**Hand-over after the visit to the rehabilitation clinics**

The customer runs physiotherapy clinics that are short of hands. They want an AI massage therapy robot: a cart that one person rolls to a couch, with a robot arm that finds the patient's back by itself and massages it with a warming head.

What they need:

- About 200 a year. It is a middle-priced product: cost matters, but not before safety.
- The cart's body stands 100 mm off the long side of an open-framed couch; its feet may go under. The head must work square to the skin from 100 to 650 mm in from the near edge, with skin 700 to 850 mm above the floor.
- It presses with up to 70 N, and carries 5 kg at the tool mount, which follows ISO 9409-1-50-4-M6.
- It warms the muscle as well as the skin, with no pads or wires on the patient. The face works at 40 °C, and the skin never passes 43 °C (IEC 60601-1).
- The head comes off for cleaning without tools.
- It stays upright on a 5° slope with the arm stretched out and loaded.
- It passes a 750 mm doorway and weighs under 130 kg.
- Patient and attendant can each stop it, from either side. Without power the arm must not drop, yet 120 N by hand must move the head off the patient.
- Fingers get 25 mm between the turning shoulder and the cart (ISO 13854).
- Gel and wet wiping are daily: arm to IP54. A 200 ml cup spilt over the cart must not reach the electrics.
- 230 V, 1.5 kW at most, eight hours a day.

We have our own assembly, welding and test bays. Our usual suppliers cover machining, sheet metal, foundry and forge work, extrusions, plastics forming and moulding, printed parts, rubber, electronics and catalogue drives.

## Design

**Reaching over a couch from a cart**

The far corner of the work sets the arm. The head is about 160 mm long and sits 102 mm from the wrist's centre, so with the face down the wrist is 263 mm above the skin, at 963 to 1,113 mm. With the arm's vertical axis 88 mm behind the cabinet's front, the far edge is 88 + 100 + 650 = 838 mm out.

A gantry would be stiffer, but it has to straddle the couch and then can't pass a 750 mm door. A column with a swinging arm reaches far enough but can't tilt the head to the flanks of a back. So it is a six-axis arm. Five axes would point a round head; the sixth keeps the camera beside it, and its lead, on the side I want.

With the shoulder at 945 mm, the wrist has to get √(838² + 168²) = 855 mm away. I choose links of 455 and 495 mm, 950 in all, so the elbow is still bent about 52° there. At the near edge the wrist is 289 mm away and the elbow bends 145°; I give it 160°. The 945 mm also carries the shoulder's hub over the cabinet with, by my layout, just over 25 mm for fingers.

**Six joints from three sizes**

Six separate joint modules would need six housings and brackets between them. Three L-shaped housings with two equal joints each do the same with three castings, and the two drives of a housing share every piece. Barrels are 128, 104 and 83 mm.

Level and stretched, with head and 5 kg, I estimate 131 N m at the shoulder, 63 at the elbow and 11 at the wrist. The 5 kg alone give 5 × 9.81 × 1.087 = 53 N m at the shoulder. An 85 mm frameless motor gives 2.4 N m, so direct drive is out. A strain wave gear of 100:1 is short, has a hole through the middle for cables, and brings its own crossed roller bearing.

| Axes | Needed, N m | Motor × 100 × 0.65 | Gear, average / peak |
|---|---|---|---|
| Base, shoulder | 131 | 156 | 140 / 204 |
| Elbow, forearm roll | 63 | 81 | 64 / 107 |
| Wrist pitch, tool roll | 11 | 16 | 14 / 36 |

The base, forearm roll and tool roll need less than their partners. Pressing with 70 N asks at most 70 × 0.95 = 67 N m of the shoulder and 35 of the elbow, even with no credit for the arm's weight. The elbow's average rating has almost no margin, so the level arm with full load is a pose to pass through.

**Holding on, and letting go**

A plain locking pin would hold the arm but trap a patient. So the pawl drops into a six-pointed star that is itself clamped between sprung bronze washers and can slip. At the wrist: 2 × 0.2 × 54 N × 8.3 mm = 0.18 N m on the shaft, and through the 100:1 gear, with its friction, about 28 N m at the joint. Pushed the way the wrist pitches, the face then needs 28 / 0.263 = 106 N. A push along the head, or along the pitch axis, has no lever about that joint and meets the stronger brakes behind it, so staff would have to be taught the right direction. Instead, a battery and a hold-down button on the sleeve must let the motors carry the arm, after a stop too, while the head follows the other hand in any direction: the force sensor feels a push on the head, but none on the sleeve.

The shoulder's star slips at about 310 N m dry. That is over the gear's repeated peak of 204, so its momentary rating has to cover it. With grease on the washers it holds about 155, and wear takes more; the controller must try each brake at every start.

**A narrow cart that doesn't tip**

Taking 118 kg with the load, 131 N m moves the centre of gravity 131 / (118 × 9.81) = 113 mm sideways. The castors stand 206 mm from the middle and their wheels can trail 32 mm inward, which leaves 174 − 113 = 61 mm. For 5° the centre of gravity must then lie under 0.70 m; I expect just under 0.5. Without the two 15 mm ballast plates, 21 kg together, only 36 mm are left, and it would have to lie under 0.41 m. A wider track would also do it, but puts legs and pedals in the attendant's way.

The arm's foot bolts to a 12 mm steel plate on four welded 40 × 40 × 4 posts. Mains units hang on one side panel, controller, computer and therapy generator on the other.

**Warming without pads on the patient**

Surface heat alone doesn't reach muscle. Radio frequency does, but a single electrode needs a return pad. I make the face both poles: a stainless ring round an insulated 50 mm middle, with a 20 W heater behind the ring. The middle is only 1.5 mm thick, so the probes on its back follow the skin quickly. The generator regulates to 40 °C, and a separate latching limiter on its own probes cuts its supply at 42 °C.

The head turns 16° onto three shoulder screws, and a sprung pin locks it until its knob is drawn back. A six-axis force sensor sits behind it.

**Cables and hose**

Ten cores for 48 V and the data bus run through the hollow joints as far as the wrist, four to a rail: 700 W / 48 V / 4 = 3.6 A a core. The wrist is fed by four cores, one to a rail. The therapy and camera leads go outside in a 22 mm hose, which keeps them apart from the drives and easy to replace. The price is half a turn each way on the rolling axes. With base, elbow and forearm roll all at their ends the hose is too short, by an estimated 70 mm, and the controller must keep out of that corner.

**Making 200 a year**

Housings and links are sand-cast A356 with 4.5 mm walls and milled seats; die-casting tools wouldn't pay. Shafts, cases and flanges are turned. Frame plates are laser-cut. The large covers, except the rolled steel rear panel, are vacuum-formed 3 mm ABS, which wants draft and rounded edges, and the router cuts their openings. Handles, clamps and link covers are printed in PA12. Only the three joint caps are injection moulded: thin, curved both ways and coloured through. Their moulds are the tooling I would question first.

Motors, gears, encoders, bearings, supplies, safety relay, generator, sensor, camera and castors are bought.

**Assembly and service**

Each drive is built and its brake shimmed on the bench, then goes into its housing through the nose. Boards follow under the cap. Housings and links are wired separately and plugged together under the round covers. The finished arm is lowered through the deck and bolted from below. The side shells go on last: they slide forward on pegs, and two handle screws lock each, so service starts with those.

The deck and two liners form one tub round the arm. Its sump lies 18 mm below the front lip and drains under the cart.

**Check against the brief**

- Reach: met on level skin, 855 mm needed and 950 available; 145° of 160° at the near edge. At either edge it also holds for skin that slopes away by up to about 20°; steeper flanks there are missed. A question to the clinics: must it work on those too?
- 5 kg: not shown yet. At the flange's face with the head on as well, the level arm takes 131 of 140 N m average at the shoulder and 63 of 64 at the elbow, too close for estimated loads. Both sums must be redone with weighed parts before release; if either fails, the controller must keep the loaded arm bent. A load centred further out needs the arm bent in any case. Tool mount: met, four M6 on a 50 mm circle, with a 63 mm pilot and a 6 mm pin.
- 70 N: met.
- Finding the back, by the depth camera, and warmth in the muscle: to be tested.
- 40 °C working: to be tested. Never over 43 °C: missed in one fault. If the power asked for sticks at full, I estimate 48 °C on the skin for some seconds before the limiter acts. Lowering the generator's 40 W limit can't mend that: the overshoot of 48 − 42 = 6 °C has to shrink to 1, which leaves 40 / 6 = 7 W, too little to count on for muscle. An output that sticks at full by itself can even give the generator's whole 200 W, so its power monitor cuts the RF within 0.05 s once the output is 5 W over the power asked for. In that time 200 × 0.05 = 10 J warm even a single gram of skin by only 10 / 3.5 = 2.9 °C, from 40 to 42.9, and up to those 5 W the limiter is enough: 42 + 6 × 5 / 40 = 42.8 °C; to be tested.
- Head off without tools: met.
- 5° slope: met by estimate, about 7°; to be tested.
- Doorway: met, about 640 mm with all brake pedals swung out and the arm folded.
- Mass: I planned 100 kg, and adding up the pieces gives about 113; under 130, to be weighed. Whether one person can roll that to a couch: to be tested.
- Stops: met, a button on each flank and a wireless handset for the patient.
- Holding without power: met dry, by calculation, after a sag of up to 0.6° a joint (60° between the star's points / 100). Greasy and with 0.2 mm of wear, a wrist spring set to 50 N would just miss, 10.8 N m against 11; a 0.4 mm shim presses it to 54 N, which holds 28 / 2 × 0.85 = 11.9. On the bench the wrist's star must slip dry at 26.6 to 28.8 N m: less might not hold, and more would take over 28.8 / 0.24 = 120 N at the head's side. The shoulder then keeps only 155 × 0.88 = 136 against 131, so its star must slip dry at 300 N m or more, which keeps 300 / 2 × 0.88 = 132. The elbow keeps 77 × 0.87 = 67 against 63, and these are to be tested as well. Hand force: 106 N at the face in the wrist's pitching direction, and 28 / 0.24 = 117 on the head's side, where a hand fits, to be tested; missed in the others.
- 25 mm finger gap: to be measured.
- IP54 and the spilt cup: to be tested; I expect about 10 mm of water in the sump.
- 1.5 kW: met, (700 + 150) / 0.9 + 400 = 1,344 W.
- Eight-hour duty: to be tested. Price: not costed.

The model that follows has neither hand guiding nor a guard against a power request stuck at full, and all four points hold up its release:

1. Add hand guiding. To be worked out are a battery that feeds controller and arm past the two contactors that a stop opens, a circuit that lets it do so only while the button is held, and the button's wires through the wrist. Prove it under 120 N, also without mains and after a stop.
2. Work out with the generator's maker what cuts the RF in time when the power asked for sticks at full; try the monitor with the output stuck at full.
3. Try all brakes greasy and worn; measure the wrist's hand force dry.
4. Weigh the arm's parts and redo the sums for 5 kg at shoulder and elbow.

design.py (build123d, millimetres) builds the pieces and their assembly, and ends with product, the parts list, where each made piece names the folder of its shop programs. Part 1 of 5:

FILE: design.py
"""Physiotherapy robot: a cart with a six-axis arm of three twin-joint housings, and a warming massage head."""

import math
from bisect import bisect
from dataclasses import dataclass
from functools import cache
from itertools import accumulate

from build123d import *


# Skeleton. The origin lies on the floor under axis 1.
SHOULDER_Z = 945  # hub and barrel pass over 25 above the cabinet all round, the gap that spares a finger (ISO 13854)
MOUNT_Z = SHOULDER_Z - 220
UPPER_ARM = 455
FOREARM = 495
POSE = (-28, 45, 75, 15, 84, -30)


@dataclass(frozen=True)
class Joint:
    """The sizes of a twin-joint housing and of both its joints. In a joint, z = 0 is the housing's nose and +z the output."""

    name: str
    barrel: float  # housing diameter
    nose: float  # its diameter at a seam
    barrel_nose: float  # from the leg's axis to the barrel's nose
    leg_nose: float  # from the barrel's axis to the leg's nose
    cap_end: float  # from the leg's axis to the end of the cap
    cap_face: float  # diameter of the cap's end
    cap_plane: float  # where the cap's slanted seat crosses the barrel's axis
    ring: float  # output flange: diameter, height, bore for the link's spigot
    ring_h: float
    spigot: float
    ring_screws: tuple  # count, thread, length
    gear_size: int  # strain wave unit of the high-torque series, catalogue sizes
    gear: float
    gear_l: float
    gear_pcd: float
    gear_screws: tuple
    gear_grams: int
    out: float
    out_pcd: float
    out_screws: tuple
    stator: float  # frameless motor, catalogue sizes
    stack: float
    winding: float
    air_gap: float
    rotor_bore: float
    motor_nm: float
    motor_grams: int
    motor_lead: float  # diameter of the cores to the motor
    motor_poles: tuple  # count and pitch, a core to each: a screw terminal for 1.5 mm2 and 17.5 A, or a plug with two poles a phase
    bus_poles: int  # of the bus plugs, a core to each: 48 V and its return share all but the two for CAN
    jumper_poles: tuple  # count and pitch, of the lead between a housing's two boards. The wrist's lies behind the fuse, and has a plug that fits nowhere before it
    jumper_lead: float  # diameter of its cores
    case: float  # motor case: diameter, flange
    case_flange: float
    bearing: tuple  # name, bore, outside, width; both sides sealed (2RS)
    shaft_seal: tuple  # keeps the gear's grease from bearings, motor and brake: outside, width
    shaft_bore: float
    tube: tuple  # cable tube: outside, bore
    bush: tuple  # carries the tube's rear end in the rotor shaft: outside, length
    star: tuple  # brake star: root and tip diameters
    sunk: float  # the star's back lies this deep in the end plate
    lining: float  # outside of the friction washers on both faces of the star
    spring: tuple  # the two-turn wave spring that presses them: outside, sheet, newtons, fitted and free height
    board: float  # drive board: diameter, circle of its posts, their thread and heights
    post_pcd: float
    post: float
    posts: tuple
    rated: float  # N m: the gear's greatest average torque, which the motor gives all day at 65% efficiency
    peak: float
    speed: float  # degrees a second

    @property
    def gear_back(self):
        return -RECESS - self.gear_l

    @property
    def seat(self):
        return self.gear_back - self.case_flange

    @property
    def motor_front(self):
        return self.gear_back - CASE_FLOOR

    @property
    def plate_front(self):
        return self.motor_front - self.winding - 2 * WINDING_GAP

    @property
    def plate_back(self):
        return self.plate_front - PLATE_T

    @property
    def stack_mid(self):
        return (self.motor_front + self.plate_front) / 2

    @property
    def star_back(self):
        return self.plate_back + self.sunk

    @property
    def star_floor(self):
        """The brake star runs in a recess of the end plate."""
        return self.star_back + STAR_T + RUN_GAP

    @property
    def clutch_back(self):
        """Behind the star lie a friction washer, the wave spring, its shim and its retaining ring."""
        return self.star_back - LINING_T - self.spring[3] - SHIM[self.name] - CIRCLIP[0]

    @property
    def shaft_end(self):
        return self.clutch_back - CODE_T

    @property
    def rear_bearing(self):
        """Its front face, which reaches into the windings."""
        return self.star_floor + LIP + END_FLOAT + self.bearing[3]

    @property
    def reader_front(self):
        return self.shaft_end - RUN_GAP

    @property
    def tube_end(self):
        return self.reader_front - READER_T - RUN_GAP - CODE_T

    @property
    def board_faces(self):
        """Where the two boards and the cap rest on the posts."""
        return [self.plate_back - sum(self.posts[: k + 1]) - k * BOARD_T for k in range(3)]

    @property
    def ring_top(self):
        return SEAM + self.ring_h

    @property
    def ring_screw_z(self):
        return (WEB_TOP + self.ring_top) / 2


PLUG_PITCH, BUS_LEAD = 2, 1.4  # the bus's cores are 0.5 mm2, the largest that the plugs' contacts take
SHOULDER = Joint("Shoulder", barrel=128, nose=120, barrel_nose=66, leg_nose=150, cap_end=78, cap_face=86, cap_plane=38, ring=116, ring_h=15, spigot=108, ring_screws=(12, 4, 10),
                 gear_size=25, gear=110, gear_l=34, gear_pcd=102, gear_screws=(12, 4, 40), gear_grams=1310, out=85, out_pcd=77, out_screws=(16, 4, 12),
                 stator=85, stack=23, winding=34, air_gap=63, rotor_bore=51, motor_nm=2.4, motor_grams=650, motor_lead=2, motor_poles=(3, 3.5), bus_poles=10, jumper_poles=(10, PLUG_PITCH), jumper_lead=BUS_LEAD, case=92, case_flange=5,
                 bearing=("6805", 25, 37, 7), shaft_seal=(33, 4), shaft_bore=19, tube=(18, 15), bush=(20, 20), star=(36, 48), sunk=2.4, lining=33, spring=(33, 0.6, 350, 1.6, 3.3),
                 board=84, post_pcd=75, post=3, posts=(15, 15, 15), rated=140, peak=204, speed=120)
ELBOW = Joint("Elbow", barrel=104, nose=98, barrel_nose=57, leg_nose=126, cap_end=68, cap_face=70, cap_plane=31, ring=95, ring_h=14, spigot=87, ring_screws=(12, 4, 10),
              gear_size=20, gear=90, gear_l=29, gear_pcd=84, gear_screws=(12, 3, 35), gear_grams=810, out=70, out_pcd=62, out_screws=(16, 3, 12),
              stator=70, stack=18, winding=28, air_gap=51, rotor_bore=40, motor_nm=1.25, motor_grams=380, motor_lead=1.8, motor_poles=(3, 3.5), bus_poles=10, jumper_poles=(10, PLUG_PITCH), jumper_lead=BUS_LEAD, case=76, case_flange=4,
              bearing=("6804", 20, 32, 7), shaft_seal=(28, 4), shaft_bore=15, tube=(14, 11), bush=(16, 15), star=(28, 38), sunk=2.4, lining=28, spring=(26, 0.45, 210, 1.3, 2.8),
              board=70, post_pcd=61, post=3, posts=(15, 12, 12), rated=64, peak=107, speed=150)
WRIST = Joint("Wrist", barrel=83, nose=78, barrel_nose=50, leg_nose=102, cap_end=55, cap_face=56, cap_plane=24, ring=75, ring_h=12, spigot=68, ring_screws=(8, 3, 10),
              gear_size=14, gear=70, gear_l=23.5, gear_pcd=64, gear_screws=(8, 3, 30), gear_grams=410, out=50, out_pcd=44, out_screws=(8, 3, 12),
              stator=50, stack=8, winding=16, air_gap=35, rotor_bore=26, motor_nm=0.25, motor_grams=115, motor_lead=1.1, motor_poles=(6, 2), bus_poles=4, jumper_poles=(6, 1.5), jumper_lead=1.1, case=56, case_flange=4,
              bearing=("6802", 15, 24, 5), shaft_seal=(21, 3), shaft_bore=9, tube=(8, 6), bush=(10, 10), star=(19, 25), sunk=0, lining=19, spring=(19, 0.25, 54, 0.7, 2),
              board=54, post_pcd=44, post=2.5, posts=(15, 12, 12), rated=14, peak=36, speed=180)
JOINTS = (SHOULDER, ELBOW, WRIST)

# Inside every joint
RATIO = 100
SEAM = 0.5  # between nose and output flange
RECESS = 4  # the gear's output face lies this far inside the nose
WEB_TOP = 3.5  # floor of the output flange
OUT_PROUD = 5  # the gear's output stands over its fixed ring, and over the screw heads there
WINDING_GAP = 1
CASE_FLOOR, PLATE_T = 2.5, 6  # the walls before and behind the motor
END_FLOAT = 0.2  # the rear bearing finds its own place, and is bonded there
LIP = 1
RUN_GAP = 0.5
STAR_T = 2
CODE_T = 1.5
READER_T = 2
SLIP = 0.04  # pilots and bonded seats, on the diameter
MILLED_SLIP = 0.1  # pilots with one milled face
TIGHT = 0.02  # press fits, on the diameter
LEAD = 0.5  # lead-in chamfers
EDGE_BREAK = 0.3  # on cut edges that a hand meets, of pieces too large to tumble

CUP = 2.54  # pitch diameter of a strain wave gear for each unit of its size
OUT_WALL = 6  # end wall of the gear's output
TUBE_COLLAR = (6, 2.3, 4)  # over the tube's diameter, thick, depth of its recess
TUBE_PLAY = 0.07  # in its bush, with room for the hard anodising
WAVE = (-11.5, -19.5)  # the wave generator's faces
CASE_LIP = 2  # the case stands over its end plate
GEAR_PILOT, PILOT_PLAY = (4, 1.5), 0.02  # the motor case centres in the gear's back: over the output's diameter, high
PIN = (3, 10)  # dowels clock the drive in its housing, the flange on the gear, and the link in the flange
SEAL = (1.5, 2, 2)  # cord, groove width, groove depth
SLIDE_RING = 0.75  # PTFE, between the cord and the housing's bore; it squeezes the cord by 13%
# The brake's ground star slips between two sprung washers. Dry, with a friction of 0.2, it holds 310, 155 and 28 N m through the gear, less than the gear bears for a moment.
# Greasy, at 0.1, it still holds 155, 77 and 14 N m, where the level arm with its head and 5 kg asks for 131, 63 and 11. Wear of 0.2 takes 12 to 15% off; the controller tries each brake at every start.
STAR_POINTS, STAR_TOOTH = 6, 16  # teeth, and their angle at the root
LINING_T, LINING_FLAT = 0.8, 0.6
SHIM = {"Shoulder": 0.3, "Elbow": 0.3, "Wrist": 0.4}  # chosen in steps of 0.1 until the star slips at its torque, within 5%, but the shoulder's at 300 N m or more, and the wrist's at 26.6 to 28.8
SEAL_GRIP = 0.2  # a shaft seal's rubber, on the diameter, in its bore and on its shaft
CIRCLIP = (0.5, 0.6, 0.35)  # thick, its groove's width and depth
PLATE_BOSS = (13, 3)  # backs a sunk star's recess: over the star's tips, high
SOLENOID = (10, 10, 8, 7.5)  # wide, long, high, half span of its screws
PAWL, PAWL_SLOT, PAWL_TRAVEL, PAWL_TANG = (2.9, 9.5), 3, 3, (2, 3)  # wide, long; its slot in the end plate; the tang that the plunger pulls: square, high
COUPLER = (22, 13, 9)  # in-line plug and socket of the bus, two rows of five: long, wide, high
BOARD_T = 2
BOARD_HOLE, LEAD_HOLE = 10, 6
POST_ANGLE, READER_ANGLE, SOLENOID_ANGLE, LEAD_ANGLE, CASE_SCREW_ANGLE = 30, 135, 210, 90, 50
BOARD_PLUGS = {"motor": -97, "brake": -132, "encoder": -54, "bus in": 20, "bus out": 160}  # round the board's rim; each plug is keyed, and fits no socket of another use
PLUG_INSET, TERMINAL_Z = 4, 2.5

# Castings and their covers
CAST_WALL = 4.5
SHELF = 10  # thickness of the ring that the gear screws go into
BLEND = 5
CAP_SLANT = 28
CAP_WALL = 2.5
CAP_FLOOR = 3
NOTCH = 7.5
CAP_DRAFT = 1.5
FOAM, FOAM_GAP = (2.5, 1.5), 1  # strip under caps and covers: wide, thick; squeezed to this
COVER_T, COVER_BEVEL = 4, 2.5
COVER_RIM = 11  # a cover laps its opening by this much
COVER_PAD = 7
SPIGOT_WALL = 7.5
SPIGOT_END = WEB_TOP + 0.3
SPIGOT_WEB = 4  # stiffens a spigot
WEB_SLOT = (7, 20, 6)  # for a cable tie, and for the fixture's screws: wide, longer than the cable tube is thick, off the axis
# Links: x along, y0 to y1 across, half height, fullness
UPPER_ROWS = [(0, -148, -88, 46, 3.2), (50, -160, -85, 50, 3.2), (100, -163, -94, 46, 3.2), (150, -164, -101, 42, 3.2), (230, -163, -103, 39, 3.2), (310, -158, -99, 38, 3.2), (370, -152, -87, 39, 3.2), (415, -146, -76, 40, 3.2), (455, -138, -78, 36, 3.2)]
FORE_ROWS = [(150, -42, 42, 42, 2), (185, -42, 49, 44, 2.1), (220, -28, 66, 45, 2.3), (260, 12, 84, 40, 2.7), (300, 40, 97, 34, 3.2), (350, 50, 106, 30, 3.2), (410, 57, 112, 28, 3.2), (460, 66, 114, 29, 3.2), (495, 70, 111, 27, 3.2)]
FORE_SCOOP = [(154.5, -70.5, 5), (262.5, 49.5, 70), (450, 61, 5), (450, -90, 5)]  # the forearm's hollow inner face: x, y, radius
FORE_HUB = 215  # the round root of the forearm ends here
HUB_TAPER = 0.2
COVERS = {"Shoulder cover": (0, -136, -16, 100, 2), "Elbow cover": (UPPER_ARM, -126, 14, 82, 2), "Forearm cover": (206, -10.5, 48, 84, 3), "Wrist cover": (FOREARM, 108, 168, 64, 2)}  # centre x and y, turn from -y toward +x, diameter, screws

# Hose, its clamps and the junction can
HOSE = 22
BAND_W, BAND_T, BAND_GAP = 22, 3.5, 0.5
BAND_PLAY = 0.05  # on the links; the round clamp is drawn tight
FAIRLEAD = (26, 32, 35)  # the elbow clamp's eye, which the hose slides through: throat, mouths, outside
EAR = (14, 13, 5)  # wide, high, from the band to its screw
BANDS = {"Lower clamp": 132, "Upper clamp": 322, "Elbow clamp": 106, "Can": 400}  # along their links
CAN = (60, 340, 425)  # diameter, from, to
CAN_PLUGS, CAN_SCREWS = 14, 24  # radii of the circles of its three plugs and its lid's screws
CAN_WALL, CAN_NECK, LID_PILOT = 3, 10, 1.5
CLIP, CLIP_LIP = (HOSE + 9, 4), 1.2  # the hose's clip: diameter, wide; the lip that it catches behind

# Cabinet. FLANK: corners (x, z, radius) of the flank, clockwise from the console's nose; the fourth number rounds the flank's edge there.
HALF_W = 170
SKIN = 3
SHELL_DEPTH, SHELL_RIM = 60, 13
REAR_X, FRONT_X, TOP_Z, BOTTOM_Z = -381.5, 84, 910, 177
FLANK = [(-536, 836, 12, 10), (-392, TOP_Z, 30, 10), (-208, TOP_Z, 70, 10), (FRONT_X, 754, 160, 10), (FRONT_X, BOTTOM_Z, 66, 10), (-235, BOTTOM_Z, 190, 10), (REAR_X, 228, 75, 45), (REAR_X, 698, 75, 45), (-520, 766, 26, 16)]
GAP = 0.5  # seams between panels
CROWN = 4  # the middle band stands this far over the flanks' outline
BAND_FLAT = 118  # half width of its flat middle
BAND_HALF = HALF_W - SHELL_RIM - GAP
BAND_SPLIT = -70
TOP_FOOT, FRONT_FOOT, WRAP_X = 831, 183, -240  # where top panel, front panel and the shells' wrap end
WELL_HALF, WELL_BACK, WELL_FOOT = 86, -352, 615
DECK_Z, DECK_HALF, DECK_FRONT, DECK_EDGE, DECK_DRAFT = 854, 82, 78, 10, 3
DECK_FOOT, DECK_TILT = 585, 29  # its hidden rim
DECK_HOLE = 128
# Deck and both liners are bonded into one tub. Its sump lies under the front panel's lip, and empties through a hose under the cart: 200 ml spilt in 15 s stand 10 deep
SUMP_Z = WELL_FOOT - 18
DRAIN, DRAIN_HOSE, DRAIN_CLIP = (12, 22, 60), (12, 16), (0.8, 8)  # the deck's hole, the spout's body and the x of its tail; the hose's bore and outside; its clip: thick, wide
DRAIN_Z, DRAIN_TAIL, DRAIN_WAY, DRAIN_END = SUMP_Z + DRAIN[0] / 2 + 0.5, (15, 22), (34, -42), 115  # the tail: to its shoulder, and long; the hose's way through the base, and its end
SILL_X, SILL_TOP, SILL_R = (-338, -228), (208.5, 181), 6  # closes the cabinet under the rear panel: from and to, its top at both, its bends
LINERS, LINER_JOINT, LINER_R, LINER_GAP = ("Well liner", "Front liner"), -2, 84, 0.2  # the liners meet at this x; their bends' radius; room for the sealant
V_RING, V_STRETCH = (7.5, 8), 2.5  # closes the deck's hole round the arm: wide, high
HOSE_Z, GLAND, GLAND_NUT = 672, 32, 40
HANDLE_X, HANDLE_Z, HANDLE_SPAN, HANDLE_PAD = -313, 851, 166, 34
HANDLE_ROWS = [(-83, 1, 12, 13, 3), (-62, 8, 21, 14, 3), (-35, 18, 30, 11, 3), (0, 21, 33, 10, 3), (35, 18, 30, 11, 3), (62, 8, 21, 14, 3), (83, 1, 12, 13, 3)]
DISH = (29, 19, 7)  # the handle's recess: half height at the flank, at its floor, depth
STOP_X, STOP_Z = -131, 761
SCREEN, SCREEN_BODY, SCREEN_WINDOW, WINDOW_CORNER = (138, 234), (126, 211), (130, 215), 6.5  # the glass, and the 9 inch module behind it
INLET_Z, INLET_PLATE, INLET_WINDOW = 405, (62, 96), (42, 72)
GASKET, GASKET_GAP = 1, 0.8  # under the inlet plate: thick, squeezed to this
FRONT_DISH, FRONT_DISH_Z = (130, 50, 12, 4), 520  # the recess over the inlet: wide, high, corner, deep
ROCKER, INLET = (22, 30, 18), (28, 32, -17)  # cut-outs: wide, high, over the plate's middle
INLET_STUD, REAR_STUD = (16.5, 18), (0, 600)  # flush earth studs
FRONT_SOCKETS = [(62, 428), (62, 392)]  # y, z
VENT_D, VENT_PITCH = 4, 10
VENT_Z, VENTS = 295, (15, 9)  # front: columns, rows
FLANK_VENTS = [[(-165, 538), (-205, 550), (-252, 543), (-298, 507), (-315, 474), (-297, 434), (-253, 433), (-224, 468), (-203, 513)],
               [(-86, 410), (-145, 392), (-192, 406), (-224, 432), (-282, 404), (-258, 373), (-201, 348), (-149, 336), (-105, 368)],
               [(-157, 316), (-218, 326), (-283, 358), (-272, 311), (-234, 268), (-178, 253)]]  # far flank: three sweeps, x and z
WALL_PLUG = (330, 330)
HANDSET, HANDSET_Z = (44, 130, 18), 657
SHEET = 1.5
FAN_Z, FAN, FAN_HOLES = 520, 80, 71.5

# Base. With its ballast the cart stands at over 6 degrees with the arm stretched out sideways, the rated 5 kg on it and the castors trailing inward; IEC 60601-1 asks for 5.
CASTOR_X, CASTOR_Y, CASTOR_H, WHEEL, TRAIL = (-450, 104), 206, 128, 100, 32
LEG_ROOTS, LEG_HALF = ((-325, 116), (0, 116)), 38
BASE_X, BASE_HALF = (-380, 80), 162
LEG_TOP, LEG_SKIRT = 173, 47

# Frame and what it carries
CHASSIS_T, BALLAST_T, FLOOR_T, ARM_PLATE_T, HANDLE_PLATE_T, PANEL_T = 12, 15, 8, 12, 6, 4
FLOOR_Z = CASTOR_H + CHASSIS_T + 2 * BALLAST_T
TUBE, TUBE_WALL = 40, 4
POST_X, POST_Y = (-300, -75), 57
FRAME_HALF = POST_Y + TUBE / 2
FRAME_MID = sum(POST_X) / 2
POST_L = MOUNT_Z - ARM_PLATE_T - FLOOR_Z - FLOOR_T
FLOOR_PLATE = (290, 192)
BALLAST_X, BALLAST = -160, (360, 250)
HANDLE_PLATE_Y = HALF_W - DISH[2] - SKIN - HANDLE_PLATE_T
PANEL_X, PANEL_Z, PANEL_SCREW_Z = (-325, 60), (188, 600), (204, 588)
REAR_SCREW_Z = (330, 620)
PILLAR_X, PILLAR_Y, PILLAR_D = (-240, -110), 45, 12
PILLAR_L = DECK_Z - SKIN - MOUNT_Z
BLOCK_X, BLOCK_Z = 50, (300, 560)
BRACKET_X, BRACKET_Z, BRACKET_SPAN, BRACKET_W = -300, 887, 70, 16
PEGS, UPPER_PEGS = [(-200, 204), (10, 204), (46, 480)], [(42, 690), (-75, 800)]  # hold a side shell's free edge to its equipment panel, and to its handle plate's arm
PEG_NECK, PEG_HEAD, PEG_SLIDE = 8, 13, 12
FOOT_D, FOOT_PCD, FOOT_FLANGE = 126, 110, 25
SLOT_X, SLOT_Z = (-190, -5), 580
EARTH, FLOOR_EARTH, LUG_T = (25, 525), (-75, 0), 1.5
RAILS = {"Rail": (-135, 520, 260), "Relay rail": (-17, 470, 70), "Limiter rail": (-220, 470, 100)}  # x, z, length; the last two lie on the power panel's inner face, where deep units have room
TRANSFORMER = (140, 65)
UNITS = {"Arm supply": (-1, -115, 272, 240, 115, 41), "Control supply": (-1, -188, 390, 159, 97, 30), "Mains filter": (-1, -5, 400, 60, 50, 30),
         "Therapy generator": (1, -115, 277, 285, 120, 62), "Arm controller": (1, -115, 404, 285, 115, 55), "Computer": (1, -188, 523, 150, 105, 48)}  # side, x, z, long, high, deep
RAIL_UNITS = {"Contactor-1": ("Rail", -152, 45, 85, 64), "Contactor-2": ("Rail", -200, 45, 85, 64), "Terminal row-1": ("Rail", -95, 62, 50, 42), "Breaker-1": ("Rail", -52, 18, 85, 68),
              "Transformer breaker-1": ("Rail", -24, 36, 85, 68), "Safety relay-1": ("Relay rail", -40, 22.5, 100, 115), "Stop receiver-1": ("Relay rail", -14, 22.5, 90, 68),
              "Temperature limiter-1": ("Limiter rail", -242, 22.5, 100, 115), "Inrush limiter-1": ("Limiter rail", -203, 35, 90, 55)}  # rail, x, wide, high, deep

# Head, along axis 6 from the wrist's nose
FLANGE_BODY, FLANGE_FACE = 28, 34.5
TOOL = (63, 50, 31.5, 6.2)  # ISO 9409-1-50-4-M6: pilot, bolt circle, recess, its depth
SLEEVE_D, SLEEVE_FROM, SLEEVE_WEB, SLEEVE_TO = 80, 14, 46, 102
SENSOR_D, SENSOR_FACE, SENSOR_PCD, COUPLING_PCD = 68, 71, 58, 32
HEAD_TURN = -45  # sensor, coupling and head stand turned from the camera, so that gland and lead keep out of its field
COUPLING_D, COUPLING_FACE, COUPLING_BORE = 66, 100, 40
BAYONET_PCD, BAYONET_TURN, KEY = 50, 16, (4, 12, 4, 268)  # the head's plate turns under the heads of three shoulder screws; its key: diameter, long, proud, angle
BAYONET_SCREW = (5, 6, 4, 8, 9, 4)  # shoulder and its length, thread and its length, head and its height
PLUNGER_PCD, PLUNGER, PLUNGER_STROKE, DETENT = 54, (8, 16, 4.5), 1.5, 3.5  # three ball plungers (thread, length, ball) hold it turned with 3 N m, in holes of the plate
HEAD_PLATE_T, HEAD_PCD, HEAD_LEDGE = BAYONET_SCREW[1] - 0.1, 58, 3.5
HEAD_D, HEAD_RIM, FACE_D, HEAD_END = 106, 148.5, 92, 161
# A sprung pin snaps into the turned plate and locks it. Tool roll's peak of 36 N m shears it with 50 MPa; its knob draws it back with 7 N
LATCH, LATCH_ANGLE, LATCH_OUT, LATCH_TRAVEL = (6, 18, 0.15), 150, 3, 3.5  # its bore, length and play; on the plungers' circle
LATCH_SPRING = (0.5, 5, 7, 15, 11)  # wire, outside, coils, free and fitted length
LATCH_KNOB, KNOB_Z = (4, 12, 3, 5, 7, 3), 90  # a shoulder screw
# The face is both RF poles, a ring round a thin middle of about the same area. Each seat: at the back, at the skin, depth of its step
ELECTRODE, INSULATOR, ELECTRODE_HIGH = (43, 50, 1.5), (48, 64, 3.5), 8
SKIN_PROBE, ELECTRODE_PROBE = 2, (3, 5, 1.2)  # thermistors: flush in the gap at the middle pole's edge, where the skin gets hottest, and on that pole's back
HEATER = (70, 85, 1.5)
# The RF pair lies in the middle of two polycarbonate carriers, over 5 from each other and from the ring of ten low-voltage poles, and over 8 from any metal
RF_PCD, SIGNAL_PCD, SIGNAL_POLES, CONTACT = 7.5, 22, 10, (1.5, 2.2, 0.8)  # pins and pads: shank, flange, its height
CONTACT_HOLE = CONTACT[0] + 0.05  # each is bonded in, and the pins' push rests on its flange
CONTACT_FACE, PIN_HIGH, PIN_CARRIER_T, CONTACT_TAIL, WIRE_WAY = 93.5, 3, 4, 2, 26  # where they meet; the pins' working height, 1 under their free one
CARRIER_PCD, CARRIER_SCREWS, CARRIER_PLAY = 32, (90, 260), 0.2  # two screws, set unevenly, clock each carrier
CARRIER_SEAL = (1.5, 2, 1.1)  # keeps gel from the contacts: cord, groove width, groove depth
HEAD_LEAD, LEAD_GLAND = 80, (12, 1.5, 6, 14, 19)  # the gland: thread, pitch, thread's length, flats, height
GLAND_FLAT = (20, 1)  # its seat on the sleeve: wide, deep
CAMERA_BOX, CAMERA_FROM, CAMERA_WALL = (33, 98, 64), 8, 2.5
CAMERA, CAMERA_PLUG, PLUG_SCREWS = (25, 90, 25), (8, 21, 20), 15  # a USB-C plug with the standard's two locking screws
CAMERA_SCREWS, CAMERA_SINK = (6.5, 40), 13


UP, DOWN = (Align.CENTER, Align.CENTER, Align.MIN), (Align.CENTER, Align.CENTER, Align.MAX)
ALONG_Y = Plane((0, 0, 0), (1, 0, 0), (0, 1, 0))


def turned(points, at=Plane.XY, mode=Mode.ADD):
    """Revolves a half section of (diameter, z) points about the plane's z; a third number chamfers that corner, or rounds it if it is negative."""
    with BuildSketch(Plane(at.origin, at.x_dir, -at.y_dir), mode=Mode.PRIVATE) as half:
        Polygon(*[(p[0] / 2, p[1]) for p in points], align=None)
        for d, z, size in (p for p in points if len(p) > 2):
            corner = half.vertices().sort_by_distance((d / 2, z, 0))[0]
            chamfer(corner, size) if size > 0 else fillet(corner, -size)
    return revolve(half.sketch, Axis(at.origin, at.z_dir), mode=mode)


def section(x, y0, y1, half, n):
    """A link's outline across X: y0 to y1 wide, 2 x half high; n is 2 for an ellipse and more for a fuller one. Both sides lean in from z = 0, the casting's parting."""
    y, wide, lean, edges = (y0 + y1) / 2, (y1 - y0) / 2, math.tan(math.radians(2)) * half, []
    turns = [k * math.pi / 400 for k in range(401)]
    rise = [abs(math.sin(t)) ** (2 / n) if 0 < k < 400 else 0 for k, t in enumerate(turns)]
    for high in (half, -half):
        fine = [Vector(x, y + (wide - lean * r) * math.copysign(abs(math.cos(t)) ** (2 / n), math.cos(t)), high * r) for t, r in zip(turns, rise)]
        run = [0, *accumulate((b - a).length for a, b in zip(fine, fine[1:]))]
        spots = [(bisect(run, s := run[-1] * k / 12) - 1, s) for k in range(1, 12)]
        points = [fine[0], *(fine[i] + (fine[i + 1] - fine[i]) * ((s - run[i]) / (run[i + 1] - run[i])) for i, s in spots), fine[-1]]
        ways = [Vector(0, -lean, way * high).normalized() * (run[-1] / 12) for way in (1, -1)]
        edges.append(Edge.make_spline(points, ways, parameters=list(range(13)), scale=False))
    return Wire(edges)


def row_at(rows, x):
    """The row at x, on curves that pass through the given rows and never overshoot them."""
    rates = [[(v - u) / (b[0] - a[0]) for u, v in zip(a, b)] for a, b in zip(rows, rows[1:])]
    slopes = [rates[0], *([2 * p * q / (p + q) if p * q > 0 else 0 for p, q in zip(a, b)] for a, b in zip(rates, rates[1:])), rates[-1]]
    k = min(max(bisect([r[0] for r in rows], x) - 1, 0), len(rows) - 2)
    h = rows[k + 1][0] - rows[k][0]
    t = (x - rows[k][0]) / h
    return [(1 + 2 * t) * (1 - t) ** 2 * a + t * (1 - t) ** 2 * h * p + t * t * (3 - 2 * t) * b + t * t * (t - 1) * h * q for a, b, p, q in zip(rows[k], rows[k + 1], slopes[k], slopes[k + 1])]


def beam(rows, wall=0.0, span=None, count=20):
    """A smooth solid along X through rows, or the room inside that wall."""
    x0, x1 = span or (rows[0][0], rows[-1][0])
    wires = []
    for k in range(count):
        x, y0, y1, half, n = row_at(rows, x0 + (x1 - x0) * k / (count - 1))
        before, after = row_at(rows, x - 1), row_at(rows, x + 1)
        inset = [wall * math.hypot(1, (after[i] - before[i]) / 2) for i in (1, 2, 3)]
        wires.append(section(x, y0 + inset[0], y1 - inset[1], half - inset[2], n))
    return Solid.make_loft(wires)


def corners(outline, grow=0.0):
    """For each corner (x, y, radius) of a clockwise outline: its arc's centre, signed radius, and the angles of the outward normal at its ends."""
    arcs = []
    for before, here, after in zip(outline[-1:] + outline, outline, outline[1:] + outline[:1]):
        a0 = math.atan2(here[1] - before[1], here[0] - before[0]) + math.pi / 2
        turn = (math.atan2(after[1] - here[1], after[0] - here[0]) + math.pi / 2 - a0 + math.pi) % math.tau - math.pi
        r = math.copysign(here[2], -turn)
        reach = r / math.cos(turn / 2)
        arcs.append((Vector(here[0] - reach * math.cos(a0 + turn / 2), here[1] - reach * math.sin(a0 + turn / 2)), r + grow, a0, a0 + turn))
    return arcs


def normal(angle):
    return Vector(math.cos(angle), math.sin(angle))


def rounded(outline, grow=0.0):
    """The edges of that outline, arc and line in turn."""
    arcs, edges = corners(outline, grow), []
    for (c, r, a0, a1), (c2, r2, b0, _) in zip(arcs, arcs[1:] + arcs[:1]):
        edges += [Edge.make_three_point_arc(*(c + normal(a) * r for a in (a0, (a0 + a1) / 2, a1))), Edge.make_line(c + normal(a1) * r, c2 + normal(b0) * r2)]
    return edges


def pan(outline, depth, wall=0.0, draft=3):
    """A formed pan with its face on z = 0 and its skirt toward -z, or the tool inside that wall. The face's edge is rounded by each corner's fourth number."""
    arcs, spots = corners(outline), []
    for k, (c, r, a0, a1) in enumerate(arcs):
        (c2, r2, b0, _), edge, next_edge = arcs[(k + 1) % len(arcs)], outline[k][3], outline[(k + 1) % len(arcs)][3]
        steps = max(2, round(abs(a1 - a0) / 0.3), round(abs(r * (a1 - a0)) / 45))
        spots += [(c + normal(a) * r, normal(a), edge) for a in (a0 + (a1 - a0) * i / steps for i in range(steps))]
        start, end = c + normal(a1) * r, c2 + normal(b0) * r2
        steps = max(1, round((end - start).length / 22))
        for t in ((1 - math.cos(math.pi * i / steps)) / 2 for i in range(steps)):
            spots.append((start + (end - start) * t, normal(a1), edge + (next_edge - edge) * t * t * (3 - 2 * t)))
    run = [0, *accumulate((b[0] - a[0]).length for a, b in zip(spots, spots[1:] + spots[:1]))]
    last = math.radians(90 - draft)
    rings = [[p - n * (e - (e - wall) * math.sin(t)) - Vector(0, 0, e - (e - wall) * math.cos(t)) for p, n, e in spots] for t in (last * k / 5 for k in range(6))]
    rings.append([q + (n / math.tan(last) - Vector(0, 0, 1)) * (depth + q.Z) for q, (_, n, _) in zip(rings[-1], spots)])
    wires = [Wire([Edge.make_spline(ring, periodic=True, parameters=run)]) for ring in rings]
    return Solid(Shell([Face(wires[0]), *Shell.make_loft(wires[:-1]).faces(), *Shell.make_loft(wires[-2:], ruled=True).faces(), Face(wires[-1])])).fix()


def placed(arcs_and_lines):
    return add(Face(Wire(arcs_and_lines)))


def ring_of(pcd, count, z=0.0, start=0.0, facing=1):
    """Places on a bolt circle; facing -1 turns them to look down."""
    return [Rot(0, 0, start + k * 360 / count) * Pos(pcd / 2, 0, z) * Rot(90 - 90 * facing, 0, 0) for k in range(count)]


def round_about(d, count, z, start=0.0):
    """Places round a cylinder, looking outward."""
    return [Rot(0, 0, start + k * 360 / count) * Pos(d / 2, 0, z) * Rot(0, 90, 0) for k in range(count)]


def on(plane, points):
    return [plane.location * Pos(*p) for p in points]


PITCH = {2: 0.4, 2.5: 0.45, 3: 0.5, 4: 0.7, 5: 0.8, 6: 1, 8: 1.25, 12: 1.75}
CLEAR = {2: 2.4, 2.5: 2.9, 3: 3.4, 4: 4.5, 5: 5.5, 6: 6.6, 8: 9}


@dataclass
class Holes:
    """Like holes, each from its place along -z. kind: drilled (through), stopped, reamed, pocket (with a flat floor), tapped (through) or blind (tapped, and drilled three pitches deeper)."""

    places: list
    d: float
    depth: float
    kind: str = "drilled"
    sink: float = 0
    counterbore: tuple = ()
    fine: float = 0  # a pitch that isn't the coarse one


def drilled(*groups):
    for holes in groups:
        with Locations(*holes.places):
            Cylinder(holes.d / 2, holes.depth, align=DOWN, mode=Mode.SUBTRACT)
            if holes.kind == "blind":
                Cylinder((holes.d - PITCH[holes.d]) / 2, holes.depth + 3 * PITCH[holes.d], align=DOWN, mode=Mode.SUBTRACT)
            if holes.kind == "reamed":
                Cylinder(holes.d / 2 - 0.1, holes.depth + 0.5, align=DOWN, mode=Mode.SUBTRACT)
            if holes.kind in ("stopped", "reamed"):  # the drill's point
                r, floor = (holes.d / 2, holes.depth) if holes.kind == "stopped" else (holes.d / 2 - 0.1, holes.depth + 0.5)
                with Locations((0, 0, -floor)):
                    Cone(0, r, 0.6 * r, align=DOWN, mode=Mode.SUBTRACT)
            if holes.sink:
                with Locations((0, 0, LEAD)):
                    Cone(holes.d / 2, holes.sink / 2 + LEAD, (holes.sink - holes.d) / 2 + LEAD, align=DOWN, mode=Mode.SUBTRACT)
            if holes.counterbore:
                Cylinder(holes.counterbore[0] / 2, holes.counterbore[1], align=DOWN, mode=Mode.SUBTRACT)


def threads(holes):
    """The tapped holes of a bought unit, as the product lists them."""
    return [{"male": False, "d": holes.d, "pitch": PITCH[holes.d], "from": at.position, "to": (at * Pos(0, 0, -holes.depth)).position} for at in holes.places]


def lathe_piece(profile, *holes):
    with BuildPart() as piece:
        turned(profile)
        drilled(*holes)
    return piece.part


# Standard parts

CAP_HEAD = {2: 3.8, 2.5: 4.5, 3: 5.5, 4: 7, 5: 8.5, 6: 10, 8: 13}
SUNK = 2.24  # ISO 10642 head, in diameters


@cache
def make_screw(standard, d, length):
    if standard == "ISO4762":
        top, head = d, [(CAP_HEAD[d], 0), (CAP_HEAD[d], d, d / 10)]
    elif standard == "ISO10642":
        top, head = 0, [(d, -0.62 * d), (SUNK * d, 0)]
    elif standard == "ISO7380":
        top, head = 0.55 * d, [(min(1.9 * d, 10.5), 0), (min(1.9 * d, 10.5), 0.1 * d), (1.5 * d, 0.38 * d), (0.8 * d, 0.55 * d)]
    else:
        top, head = 0.83 * d, [(1.9 * d, 0), (1.9 * d, 0.45 * d), (1.25 * d, 0.83 * d)]
    with BuildPart() as screw:
        turned([(0, -length), (d, -length, d / 10), *([(d, 0)] if top else []), *head, (0, top)])
        with BuildSketch(Plane.XY.offset(top)):
            RegularPolygon(0.32 * d, 6, major_radius=False)
        extrude(amount=-0.4 * d, mode=Mode.SUBTRACT)
    return screw.part


def make_nut(d, flats, high):
    with BuildPart() as nut:
        with BuildSketch():
            RegularPolygon(flats / 2, 6, major_radius=False)
            Circle(d / 2, mode=Mode.SUBTRACT)
        extrude(amount=high)
    return nut.part


@cache
def make_standoff(d, length):
    """Hexagon standoff: its body stands on z = 0, its stud points down."""
    with BuildPart() as standoff:
        with BuildSketch():
            RegularPolygon(max(1.5 * d + 1, 5) / 2, 6, major_radius=False)
        extrude(amount=length)
        Cylinder(d / 2, max(2 * d, 6), align=DOWN)
        drilled(Holes([Pos(0, 0, length)], d, 2.4 * d))
    return standoff.part


def standoff_threads(d, length):
    return [{"male": True, "d": d, "pitch": PITCH[d], "from": [0, 0, 0], "to": [0, 0, -max(2 * d, 6)]}, *threads(Holes([Pos(0, 0, length)], d, 2.4 * d))]


def make_dowel(d, length):
    return lathe_piece([(0, 0), (d, 0, d / 10), (d, length, d / 10), (0, length)])


def make_ring(bore, outside, z0, z1, *edge):
    return lathe_piece([(bore, z0, *edge), (outside, z0, *edge), (outside, z1, *edge), (bore, z1, *edge)])


def make_earth_stud():
    """Self-clinching, M4 x 10; z = 0 is the sheet's outer face."""
    return lathe_piece([(0, 0), (4, 0), (4, 10, 0.45), (0, 10)])


def make_inner_ring(j):
    _, bore, outside, width = j.bearing
    return make_ring(bore, bore + 0.32 * (outside - bore), 0, width, 0.3)


def make_outer_ring(j):
    _, bore, outside, width = j.bearing
    return make_ring(bore + 0.32 * (outside - bore) + 0.1, outside, 0, width, 0.3)


# A joint, from the seam inward. Most of its pieces are drawn in the joint's frame


def gear_holes(j, z=-RECESS - OUT_PROUD):
    count, _, _ = j.gear_screws
    return ring_of(j.gear_pcd, count, z, 180 / count)


def output_threads(j):
    count, d, _ = j.out_screws
    return Holes(ring_of(j.out_pcd, count, -RECESS), d, 7)


def case_pin(j, z, facing=1):
    return ring_of(j.gear_pcd, 1, z, 0, facing)


def output_pin(j, z, facing=1):
    return ring_of(j.out_pcd, 1, z, 180 / j.out_screws[0], facing)


def link_pin(j, z, facing=1):
    return ring_of(j.spigot - SPIGOT_WALL, 1, z, 0, facing)


def pin_socket(places, depth=4):
    return Holes(places, PIN[0] + MILLED_SLIP, depth, "stopped")


def raceway(j, play):
    """The crossed rollers' V between the gear's fixed ring and its output."""
    mid = (-RECESS - OUT_PROUD + j.gear_back) / 2
    return [(j.out + play, mid + 2.5), (j.out + play + 5, mid), (j.out + play, mid - 2.5)]


def make_gear_flexspline(j):
    """Fixed part of the strain wave unit: the hat-shaped flexspline on the outer ring of the crossed roller bearing."""
    cup, front, pilot, brim = CUP * j.gear_size - 0.3, -RECESS - OUT_PROUD, j.out + GEAR_PILOT[0], j.gear_back + GEAR_PILOT[1] + RUN_GAP
    profile = [(j.gear, j.gear_back, LEAD), (j.gear, front, LEAD), (j.out + 0.1, front), *raceway(j, 0.1), (j.out + 0.1, brim + 1), (cup, brim + 1), (cup, WAVE[0]), (cup - 1, WAVE[0]), (cup - 1, brim), (pilot, brim), (pilot, j.gear_back, 0.3)]
    return lathe_piece(profile, Holes(gear_holes(j), CLEAR[j.gear_screws[1]], j.gear_l), pin_socket(case_pin(j, j.gear_back, -1)))


def make_gear_output(j):
    """Output of the unit: the circular spline on the bearing's inner ring."""
    collar, wall, bore = j.tube[0] + TUBE_COLLAR[0] + SLIP, -RECESS - OUT_WALL, j.tube[0]
    back = j.gear_back + GEAR_PILOT[1] + 2 * RUN_GAP + 1
    profile = [(j.out, -RECESS, LEAD), *raceway(j, 0), (j.out, back), (CUP * j.gear_size, back), (CUP * j.gear_size, wall), (bore, wall), (bore, -RECESS - TUBE_COLLAR[2]), (collar, -RECESS - TUBE_COLLAR[2]), (collar, -RECESS)]
    return lathe_piece(profile, output_threads(j), pin_socket(output_pin(j, -RECESS)))


def wave_seat(j):
    return j.bearing[1] - 1


def make_wave_generator(j):
    cam = CUP * j.gear_size - 1.5
    return lathe_piece([(wave_seat(j), WAVE[0]), (cam, WAVE[0], LEAD), (cam, WAVE[1], LEAD), (wave_seat(j), WAVE[1])])


def bearing_seat(j):
    """N7 for the front bearing's outer ring, in aluminium."""
    return j.bearing[2] - TIGHT / 2


def motor_case_profile(j):
    seat, width = bearing_seat(j), j.bearing[3]
    mouth, lip = j.shaft_seal[0], j.motor_front + width
    boss, end, stack, plate = lip + LIP + j.shaft_seal[1], j.plate_back - CASE_LIP, j.stack_mid + j.stack / 2, j.stator + 1 + SLIP
    pilot, top = j.out + GEAR_PILOT[0] - PILOT_PLAY, j.gear_back + GEAR_PILOT[1]
    return [(mouth, boss, LEAD), (seat + 6, boss, LEAD), (seat + 6, top), (pilot, top, 0.3), (pilot, j.gear_back), (j.gear, j.gear_back, 0.3), (j.gear, j.seat, LEAD), (j.case, j.seat), (j.case, end, LEAD), (plate, end, 0.3),
            (plate, j.plate_front), (j.stator + SLIP, j.plate_front), (j.stator + SLIP, stack), (j.stator - 2, stack), (j.stator - 2, j.motor_front), (seat, j.motor_front, LEAD), (seat, lip), (mouth, lip)]


def case_screws(j, d=None):
    return round_about(d or j.case, 3, (j.plate_front + j.plate_back) / 2, CASE_SCREW_ANGLE)


def motor_case_holes(j):
    return [Holes(gear_holes(j, j.gear_back), CLEAR[j.gear_screws[1]], j.case_flange), Holes(case_pin(j, j.gear_back), PIN[0], j.case_flange, "reamed"), Holes(case_screws(j), CLEAR[3], 4, sink=SUNK * 3)]


def make_motor_case(j):
    return lathe_piece(motor_case_profile(j), *motor_case_holes(j))


def make_shaft_seal(j):
    """Flush with the motor case's boss, its lip toward the gear; drawn free."""
    (outside, wide), shaft, back = j.shaft_seal, j.bearing[1], j.motor_front + j.bearing[3] + LIP
    section_ = [(shaft + 2, 0), (outside + SEAL_GRIP, 0, 0.3), (outside + SEAL_GRIP, wide), (outside - 2, wide), (outside - 2, 1), (shaft + 3, 1), (shaft + 1, wide - 0.3), (shaft - SEAL_GRIP, wide - 0.8)]
    return lathe_piece([(d, back + z, *edge) for d, z, *edge in section_])


def make_stator(j):
    half, end, coil, inner = j.stack / 2, j.winding / 2, j.stator - 4, j.air_gap + 2.5
    with BuildPart() as stator:
        turned([(j.air_gap, half), (inner, half), (inner, end, 0.8), (coil, end, 0.8), (coil, half), (j.stator, half, 0.2), (j.stator, -half, 0.2), (coil, -half), (coil, -end, 0.8), (inner, -end, 0.8), (inner, -half), (j.air_gap, -half)], Plane.XY.offset(j.stack_mid))
        with Locations(*ring_of(j.air_gap, 18, j.stack_mid)):  # slot mouths
            Box(2, 1.2, j.stack, mode=Mode.SUBTRACT)
    return stator.part


def rotor_faces(j):
    return j.stack_mid + j.stack / 2 + 2, j.stack_mid - j.stack / 2 - 2


def make_rotor(j):
    return make_ring(j.rotor_bore, j.air_gap - 1.2, *rotor_faces(j), 0.3)


def star_seat(j):
    return j.bearing[1] - 1


def journal(j):
    """m5 in the bearings."""
    return j.bearing[1] + 0.01


def star_shoulder(j):
    return j.star_back + STAR_T + LINING_T


def circlip_groove(j):
    """Its floor's diameter, and its two walls."""
    return star_seat(j) - 2 * CIRCLIP[2], j.clutch_back, j.clutch_back + CIRCLIP[1]


def rotor_shaft_profile(j):
    front, back, end, bush = rotor_faces(j)[0], j.rear_bearing + 1, j.shaft_end, j.bush[0] - TIGHT
    seat, shoulder, hub, star, wave = journal(j), j.bearing[1] + 3, j.rotor_bore - SLIP, star_shoulder(j), wave_seat(j) + TIGHT
    return [(j.shaft_bore, WAVE[0]), (wave, WAVE[0], 0.3), (wave, WAVE[1]), (seat, WAVE[1], 0.2), (seat, j.motor_front), (shoulder, j.motor_front), (shoulder, front + 1), (hub + 3, front + 1), (hub + 3, front), (hub, front), (hub, back, LEAD),
            (shoulder, back), (shoulder, j.rear_bearing), (seat, j.rear_bearing), (seat, star), (star_seat(j), star), (star_seat(j), end, 0.3), (bush, end, 0.3), (bush, end + j.bush[1]), (j.shaft_bore, end + j.bush[1])]


def make_rotor_shaft(j):
    floor, z0, z1 = circlip_groove(j)
    with BuildPart() as shaft:
        turned(rotor_shaft_profile(j))
        turned([(floor, z0), (j.bearing[1], z0), (j.bearing[1], z1), (floor, z1)], mode=Mode.SUBTRACT)
        with Locations(*ring_of(star_seat(j) - 2 * LINING_FLAT + 4, 2, star_shoulder(j))):  # two flats drive the friction washers
            Box(4, j.bearing[1], star_shoulder(j) - j.shaft_end, align=DOWN, mode=Mode.SUBTRACT)
    return shaft.part


def make_tube_bush(j):
    """It also shuts the gear's grease off from brake and encoders."""
    return make_ring(j.tube[0], j.bush[0], j.shaft_end, j.shaft_end + j.bush[1], 0.2)


def end_plate_profile(j):
    seat, boss, lip, recess = j.bearing[2] + SLIP, j.rear_bearing - 0.7, j.star_floor + LIP, j.star[1] + 4
    wide, top = j.star[1] + PLATE_BOSS[0], j.plate_front + PLATE_BOSS[1]
    front = [(seat + 5, top), (wide, top, 0.3), (wide, j.plate_front)] if j.sunk else [(seat + 5, j.plate_front)]
    return [(seat, boss, LEAD), (seat + 5, boss, 0.3), *front, (j.stator + 1, j.plate_front, 0.2), (j.stator + 1, j.plate_back, 0.3),
            (recess, j.plate_back, 0.2), (recess, j.star_floor), (seat - 3, j.star_floor), (seat - 3, lip), (seat, lip)]


def post_places(j, z):
    return ring_of(j.post_pcd, 3, z, POST_ANGLE, -1)


def reader_screws(j, z):
    return ring_of(j.star[1] + 8, 2, z, READER_ANGLE, -1)


def solenoid_at(j):
    return Rot(0, 0, SOLENOID_ANGLE) * Pos(j.star[1] / 2 + 2 + SOLENOID[1] / 2, 0, j.plate_back) * Rot(180, 0, 0)


def solenoid_screws(z=0.0):
    return [Pos(0, side * SOLENOID[3], z) for side in (-1, 1)]


def lead_hole(j):
    return ring_of(j.stator - 11, 1, j.plate_back, LEAD_ANGLE, -1)


def end_plate_holes(j):
    return [Holes(post_places(j, j.plate_back), j.post, PLATE_T, "tapped"), Holes([solenoid_at(j) * at for at in solenoid_screws()], 2, PLATE_T, "tapped"),
            Holes(reader_screws(j, j.plate_back), 2, PLATE_T + PLATE_BOSS[1] * bool(j.sunk), "tapped"), Holes(lead_hole(j), LEAD_HOLE, PLATE_T), Holes(case_screws(j, j.stator + 1), 3, 6.5, "blind")]


def pawl_way(j):
    """The slot that guides the pawl and takes its load: the radii of its ends' centres, and its depth."""
    return j.star[1] / 2, j.star[1] / 2 + RUN_GAP + PAWL[1], j.sunk + STAR_T + 0.2


def make_end_plate(j):
    start, end, deep = pawl_way(j)
    with BuildPart() as end_plate:
        turned(end_plate_profile(j))
        drilled(*end_plate_holes(j))
        with BuildSketch(Plane.XY.offset(j.plate_back)):
            with PolarLocations((start + end) / 2, 1, SOLENOID_ANGLE):
                SlotCenterToCenter(end - start, PAWL_SLOT)
        extrude(amount=deep, mode=Mode.SUBTRACT)
    return end_plate.part


def star_outline(j):
    """Each flank lies flat on the pawl's side when they meet, so the load can't push the pawl out."""
    root, tip, half = j.star[0] / 2, j.star[1] / 2, PAWL[0] / 2
    meet = math.radians(STAR_TOOTH / 2) + math.asin(half / root)
    flank_ = [normal(meet) * r + normal(meet - math.pi / 2) * half for r in (root - 1, tip + 1)]
    with BuildSketch(mode=Mode.PRIVATE) as star:
        with PolarLocations(0, STAR_POINTS):
            Polygon(*[(p.X, -p.Y) for p in flank_], *[(p.X, p.Y) for p in flank_[::-1]], align=None)
        Circle(root)
        Circle(tip, mode=Mode.INTERSECT)
        fillet(star.vertices().filter_by(lambda v: abs(v.Y) > 0.01), 0.5)
        Circle(star_seat(j) / 2 + 0.1, mode=Mode.SUBTRACT)
    return star.sketch


def make_brake_star(j):
    with BuildPart() as star:
        extrude(star_outline(j), STAR_T)
    return star.part


def lining_outline(j):
    with BuildSketch(mode=Mode.PRIVATE) as washer:
        Circle(j.lining / 2)
        with BuildSketch(mode=Mode.SUBTRACT):
            Circle(star_seat(j) / 2 + 0.1)
            Rectangle(star_seat(j) - 2 * LINING_FLAT + 0.1, j.lining, mode=Mode.INTERSECT)
    return washer.sketch


def make_friction_washer(j):
    with BuildPart() as washer:
        extrude(lining_outline(j), LINING_T)
    return washer.part


def lining_places(j):
    return [Pos(0, 0, j.star_back + STAR_T), Pos(0, 0, j.star_back - LINING_T)]


def make_wave_spring(j):
    """Drawn as the ring that its waves fill at their working height"""
    return make_ring(star_seat(j) + 0.3, j.spring[0], 0, j.spring[3])

def make_brake_shim(j):
    return make_ring(star_seat(j) + 0.1, j.spring[0], 0, SHIM[j.name])


def make_circlip(j):
    """A coiled ring without lugs, drawn as one open turn"""
    with BuildPart() as ring:
        with BuildSketch():
            Circle(star_seat(j) / 2 + 2.5)
            Circle(circlip_groove(j)[0] / 2, mode=Mode.SUBTRACT)
            Rectangle(j.lining, 1, rotation=60, align=(Align.MIN, Align.CENTER), mode=Mode.SUBTRACT)
        extrude(amount=CIRCLIP[0])
    return ring.part


def make_solenoid():
    """Holds its sprung pawl back from the star while it has power."""
    wide, long, high, span = SOLENOID
    with BuildPart() as solenoid:
        Box(long, wide, high, align=UP)
        Box(4.5, 2 * span + 4, 1.5, align=UP)
        with Locations((-PAWL_TRAVEL / 2, 0, 0)):
            Box(PAWL_TANG[0] + PAWL_TRAVEL, PAWL_TANG[0] + 0.2, PAWL_TANG[1] + 0.2, align=UP, mode=Mode.SUBTRACT)
        drilled(Holes(solenoid_screws(1.5), CLEAR[2], 1.5))
    return solenoid.part


def make_pawl(j):
    """Drawn back, in the solenoid's frame."""
    with BuildPart() as pawl:
        with Locations((RUN_GAP - 2 - SOLENOID[1] / 2, 0, -0.1)):
            Box(PAWL[1], PAWL[0], j.sunk + STAR_T, align=(Align.MIN, Align.CENTER, Align.MAX))
        with Locations((0, 0, PAWL_TANG[1])):
            Box(PAWL_TANG[0], PAWL_TANG[0], PAWL_TANG[1] + 1, align=DOWN)
    return pawl.part


def make_motor_code_ring(j):
    return make_ring(star_seat(j) + SLIP, j.star[0] + 3, j.shaft_end, j.clutch_back)


def make_output_code_ring(j):
    return make_ring(j.tube[0], j.tube[0] + 9, j.tube_end, j.tube_end + CODE_T)


def make_reader(j):
    """Reads the motor's code ring in front of it and the output's behind it."""
    with BuildPart() as reader:
        with BuildSketch(Plane.XY.offset(j.reader_front)):
            Circle(j.star[0] / 2 + 2.5)
            SlotCenterToCenter(j.star[1] + 8, 5.5, rotation=READER_ANGLE)
            Circle(j.tube[0] / 2 + 1, mode=Mode.SUBTRACT)
        extrude(amount=-READER_T)
        with Locations(*reader_screws(j, j.plate_back)):
            Cylinder(2.4, j.plate_back - j.reader_front, align=UP)
        drilled(Holes(reader_screws(j, j.reader_front - READER_T), CLEAR[2], 8))
    return reader.part


def cable_tube_profile(j):
    outside, bore = j.tube
    seat = -RECESS - TUBE_COLLAR[2]
    collar, top, shank = outside + TUBE_COLLAR[0], seat + TUBE_COLLAR[1], outside - TUBE_PLAY
    return [(bore, top, 0.3), (collar, top), (collar, seat, 0.3), (shank, seat), (shank, j.tube_end, 0.3), (bore, j.tube_end, 0.3)]


def make_cable_tube(j):
    return lathe_piece(cable_tube_profile(j))


def seal_z():
    return (SEAM - RECESS) / 2 - 0.25


def output_flange_profile(j):
    """The bright ring of the seam: a cup for the link's spigot, whose floor runs inside the nose and carries the seal."""
    _, wide, deep = SEAL
    web, pilot, bore, z = j.gear - 0.6, j.tube[0] + TUBE_COLLAR[0], j.tube[1] + 1, seal_z()
    return [(bore, WEB_TOP, LEAD), (j.spigot + MILLED_SLIP, WEB_TOP), (j.spigot + MILLED_SLIP, j.ring_top, LEAD), (j.ring, j.ring_top, 0.3), (j.ring, SEAM, 0.3), (web, SEAM), (web, z + wide / 2), (j.gear - 2 * deep, z + wide / 2), (j.gear - 2 * deep, z - wide / 2),
            (web, z - wide / 2), (web, -RECESS, 0.3), (pilot, -RECESS), (pilot, -RECESS - 1.5, 0.3), (bore + 1.5, -RECESS - 1.5), (bore + 1.5, -RECESS), (bore, -RECESS)]


def ring_screws(j, d=None):
    return round_about(d or j.ring, j.ring_screws[0], j.ring_screw_z, 180 / j.ring_screws[0])


def output_screws(j):
    return ring_of(j.out_pcd, j.out_screws[0], WEB_TOP)


def output_flange_holes(j):
    d = j.ring_screws[1]
    return [Holes(output_screws(j), CLEAR[j.out_screws[1]], WEB_TOP + RECESS), Holes(ring_screws(j), CLEAR[d], 5, sink=SUNK * d),
            Holes(output_pin(j, WEB_TOP), PIN[0], WEB_TOP + RECESS, "reamed"), Holes(link_pin(j, WEB_TOP), PIN[0], PIN[1] / 2, "reamed")]


def make_output_flange(j):
    return lathe_piece(output_flange_profile(j), *output_flange_holes(j))


def make_snap_bush(hole, wall, tip):
    """Keeps a cable off the edges of a hole. Its flange lies on z = 0, and its slit end catches behind the wall."""
    bore, seat, catch = hole - 1.4, hole - 0.1, -wall - 0.05
    with BuildPart() as bush:
        turned([(bore, catch - tip), (seat - 0.2, catch - tip), (hole + 0.7, catch), (seat, catch), (seat, 0), (hole + 3, 0), (hole + 3, 1), (bore, 1, -0.7)])
        with Locations((0, 0, -1)):
            for turn in (0, 90):
                Box(hole + 2, 1, wall + tip, rotation=(0, 0, turn), align=DOWN, mode=Mode.SUBTRACT)
    return bush.part


def make_cable_bush(j):
    return make_snap_bush(j.tube[1] + 1, WEB_TOP + RECESS, 1.55)


def make_lead_bush():
    return make_snap_bush(LEAD_HOLE, PLATE_T, 0.8)


def flange_pins(j):
    return [*output_pin(j, WEB_TOP - PIN[1]), *link_pin(j, WEB_TOP - PIN[1] / 2)]


def spigot_holes(j, seam=Location()):
    return [Holes([seam * at for at in ring_screws(j, j.spigot)], j.ring_screws[1], SPIGOT_WALL + 1, "tapped"), pin_socket([seam * at for at in link_pin(j, SPIGOT_END, -1)], PIN[1] / 2 + 0.5)]


def seal_bore(j):
    return round(j.gear - 2 * SEAL[2], 1)


def make_seal(j):
    with BuildPart() as seal:
        Torus((seal_bore(j) + SEAL[0]) / 2, SEAL[0] / 2)
    return seal.part


def make_slide_ring(j):
    """The cord behind it stands still in its groove, and only this ring slides."""
    half = SEAL[1] / 2 - 0.05
    return make_ring(j.gear + MILLED_SLIP - 2 * SLIDE_RING, j.gear + MILLED_SLIP, -half, half)


def make_coupler():
    """A plug mated with its socket; its sticky base is z = 0."""
    long, wide, high = COUPLER
    with BuildPart() as coupler:
        Box(long, wide, high, align=UP)
        with Locations((0, 0, high)):  # the latch
            Box(long / 2, 4, 2, align=UP)
    return coupler.part


def poles_of(j, name):
    """Count and pitch of a flat socket's poles."""
    return {"motor": j.motor_poles, "bus in": (j.bus_poles, PLUG_PITCH), "bus out": j.jumper_poles}[name]


def plug_radius(j, name):
    """To the middle of an upright socket, or to the mouth of a flat one, whose corners lie 1 inside the rim."""
    if name in ("brake", "encoder"):
        return j.board / 2 - PLUG_INSET
    poles, pitch = poles_of(j, name)
    return math.sqrt((j.board / 2 - 1) ** 2 - (pitch * (poles + 3) / 2) ** 2)


def plug_place(j, name):
    return Rot(0, 0, BOARD_PLUGS[name]) * Pos(plug_radius(j, name), 0, BOARD_T)
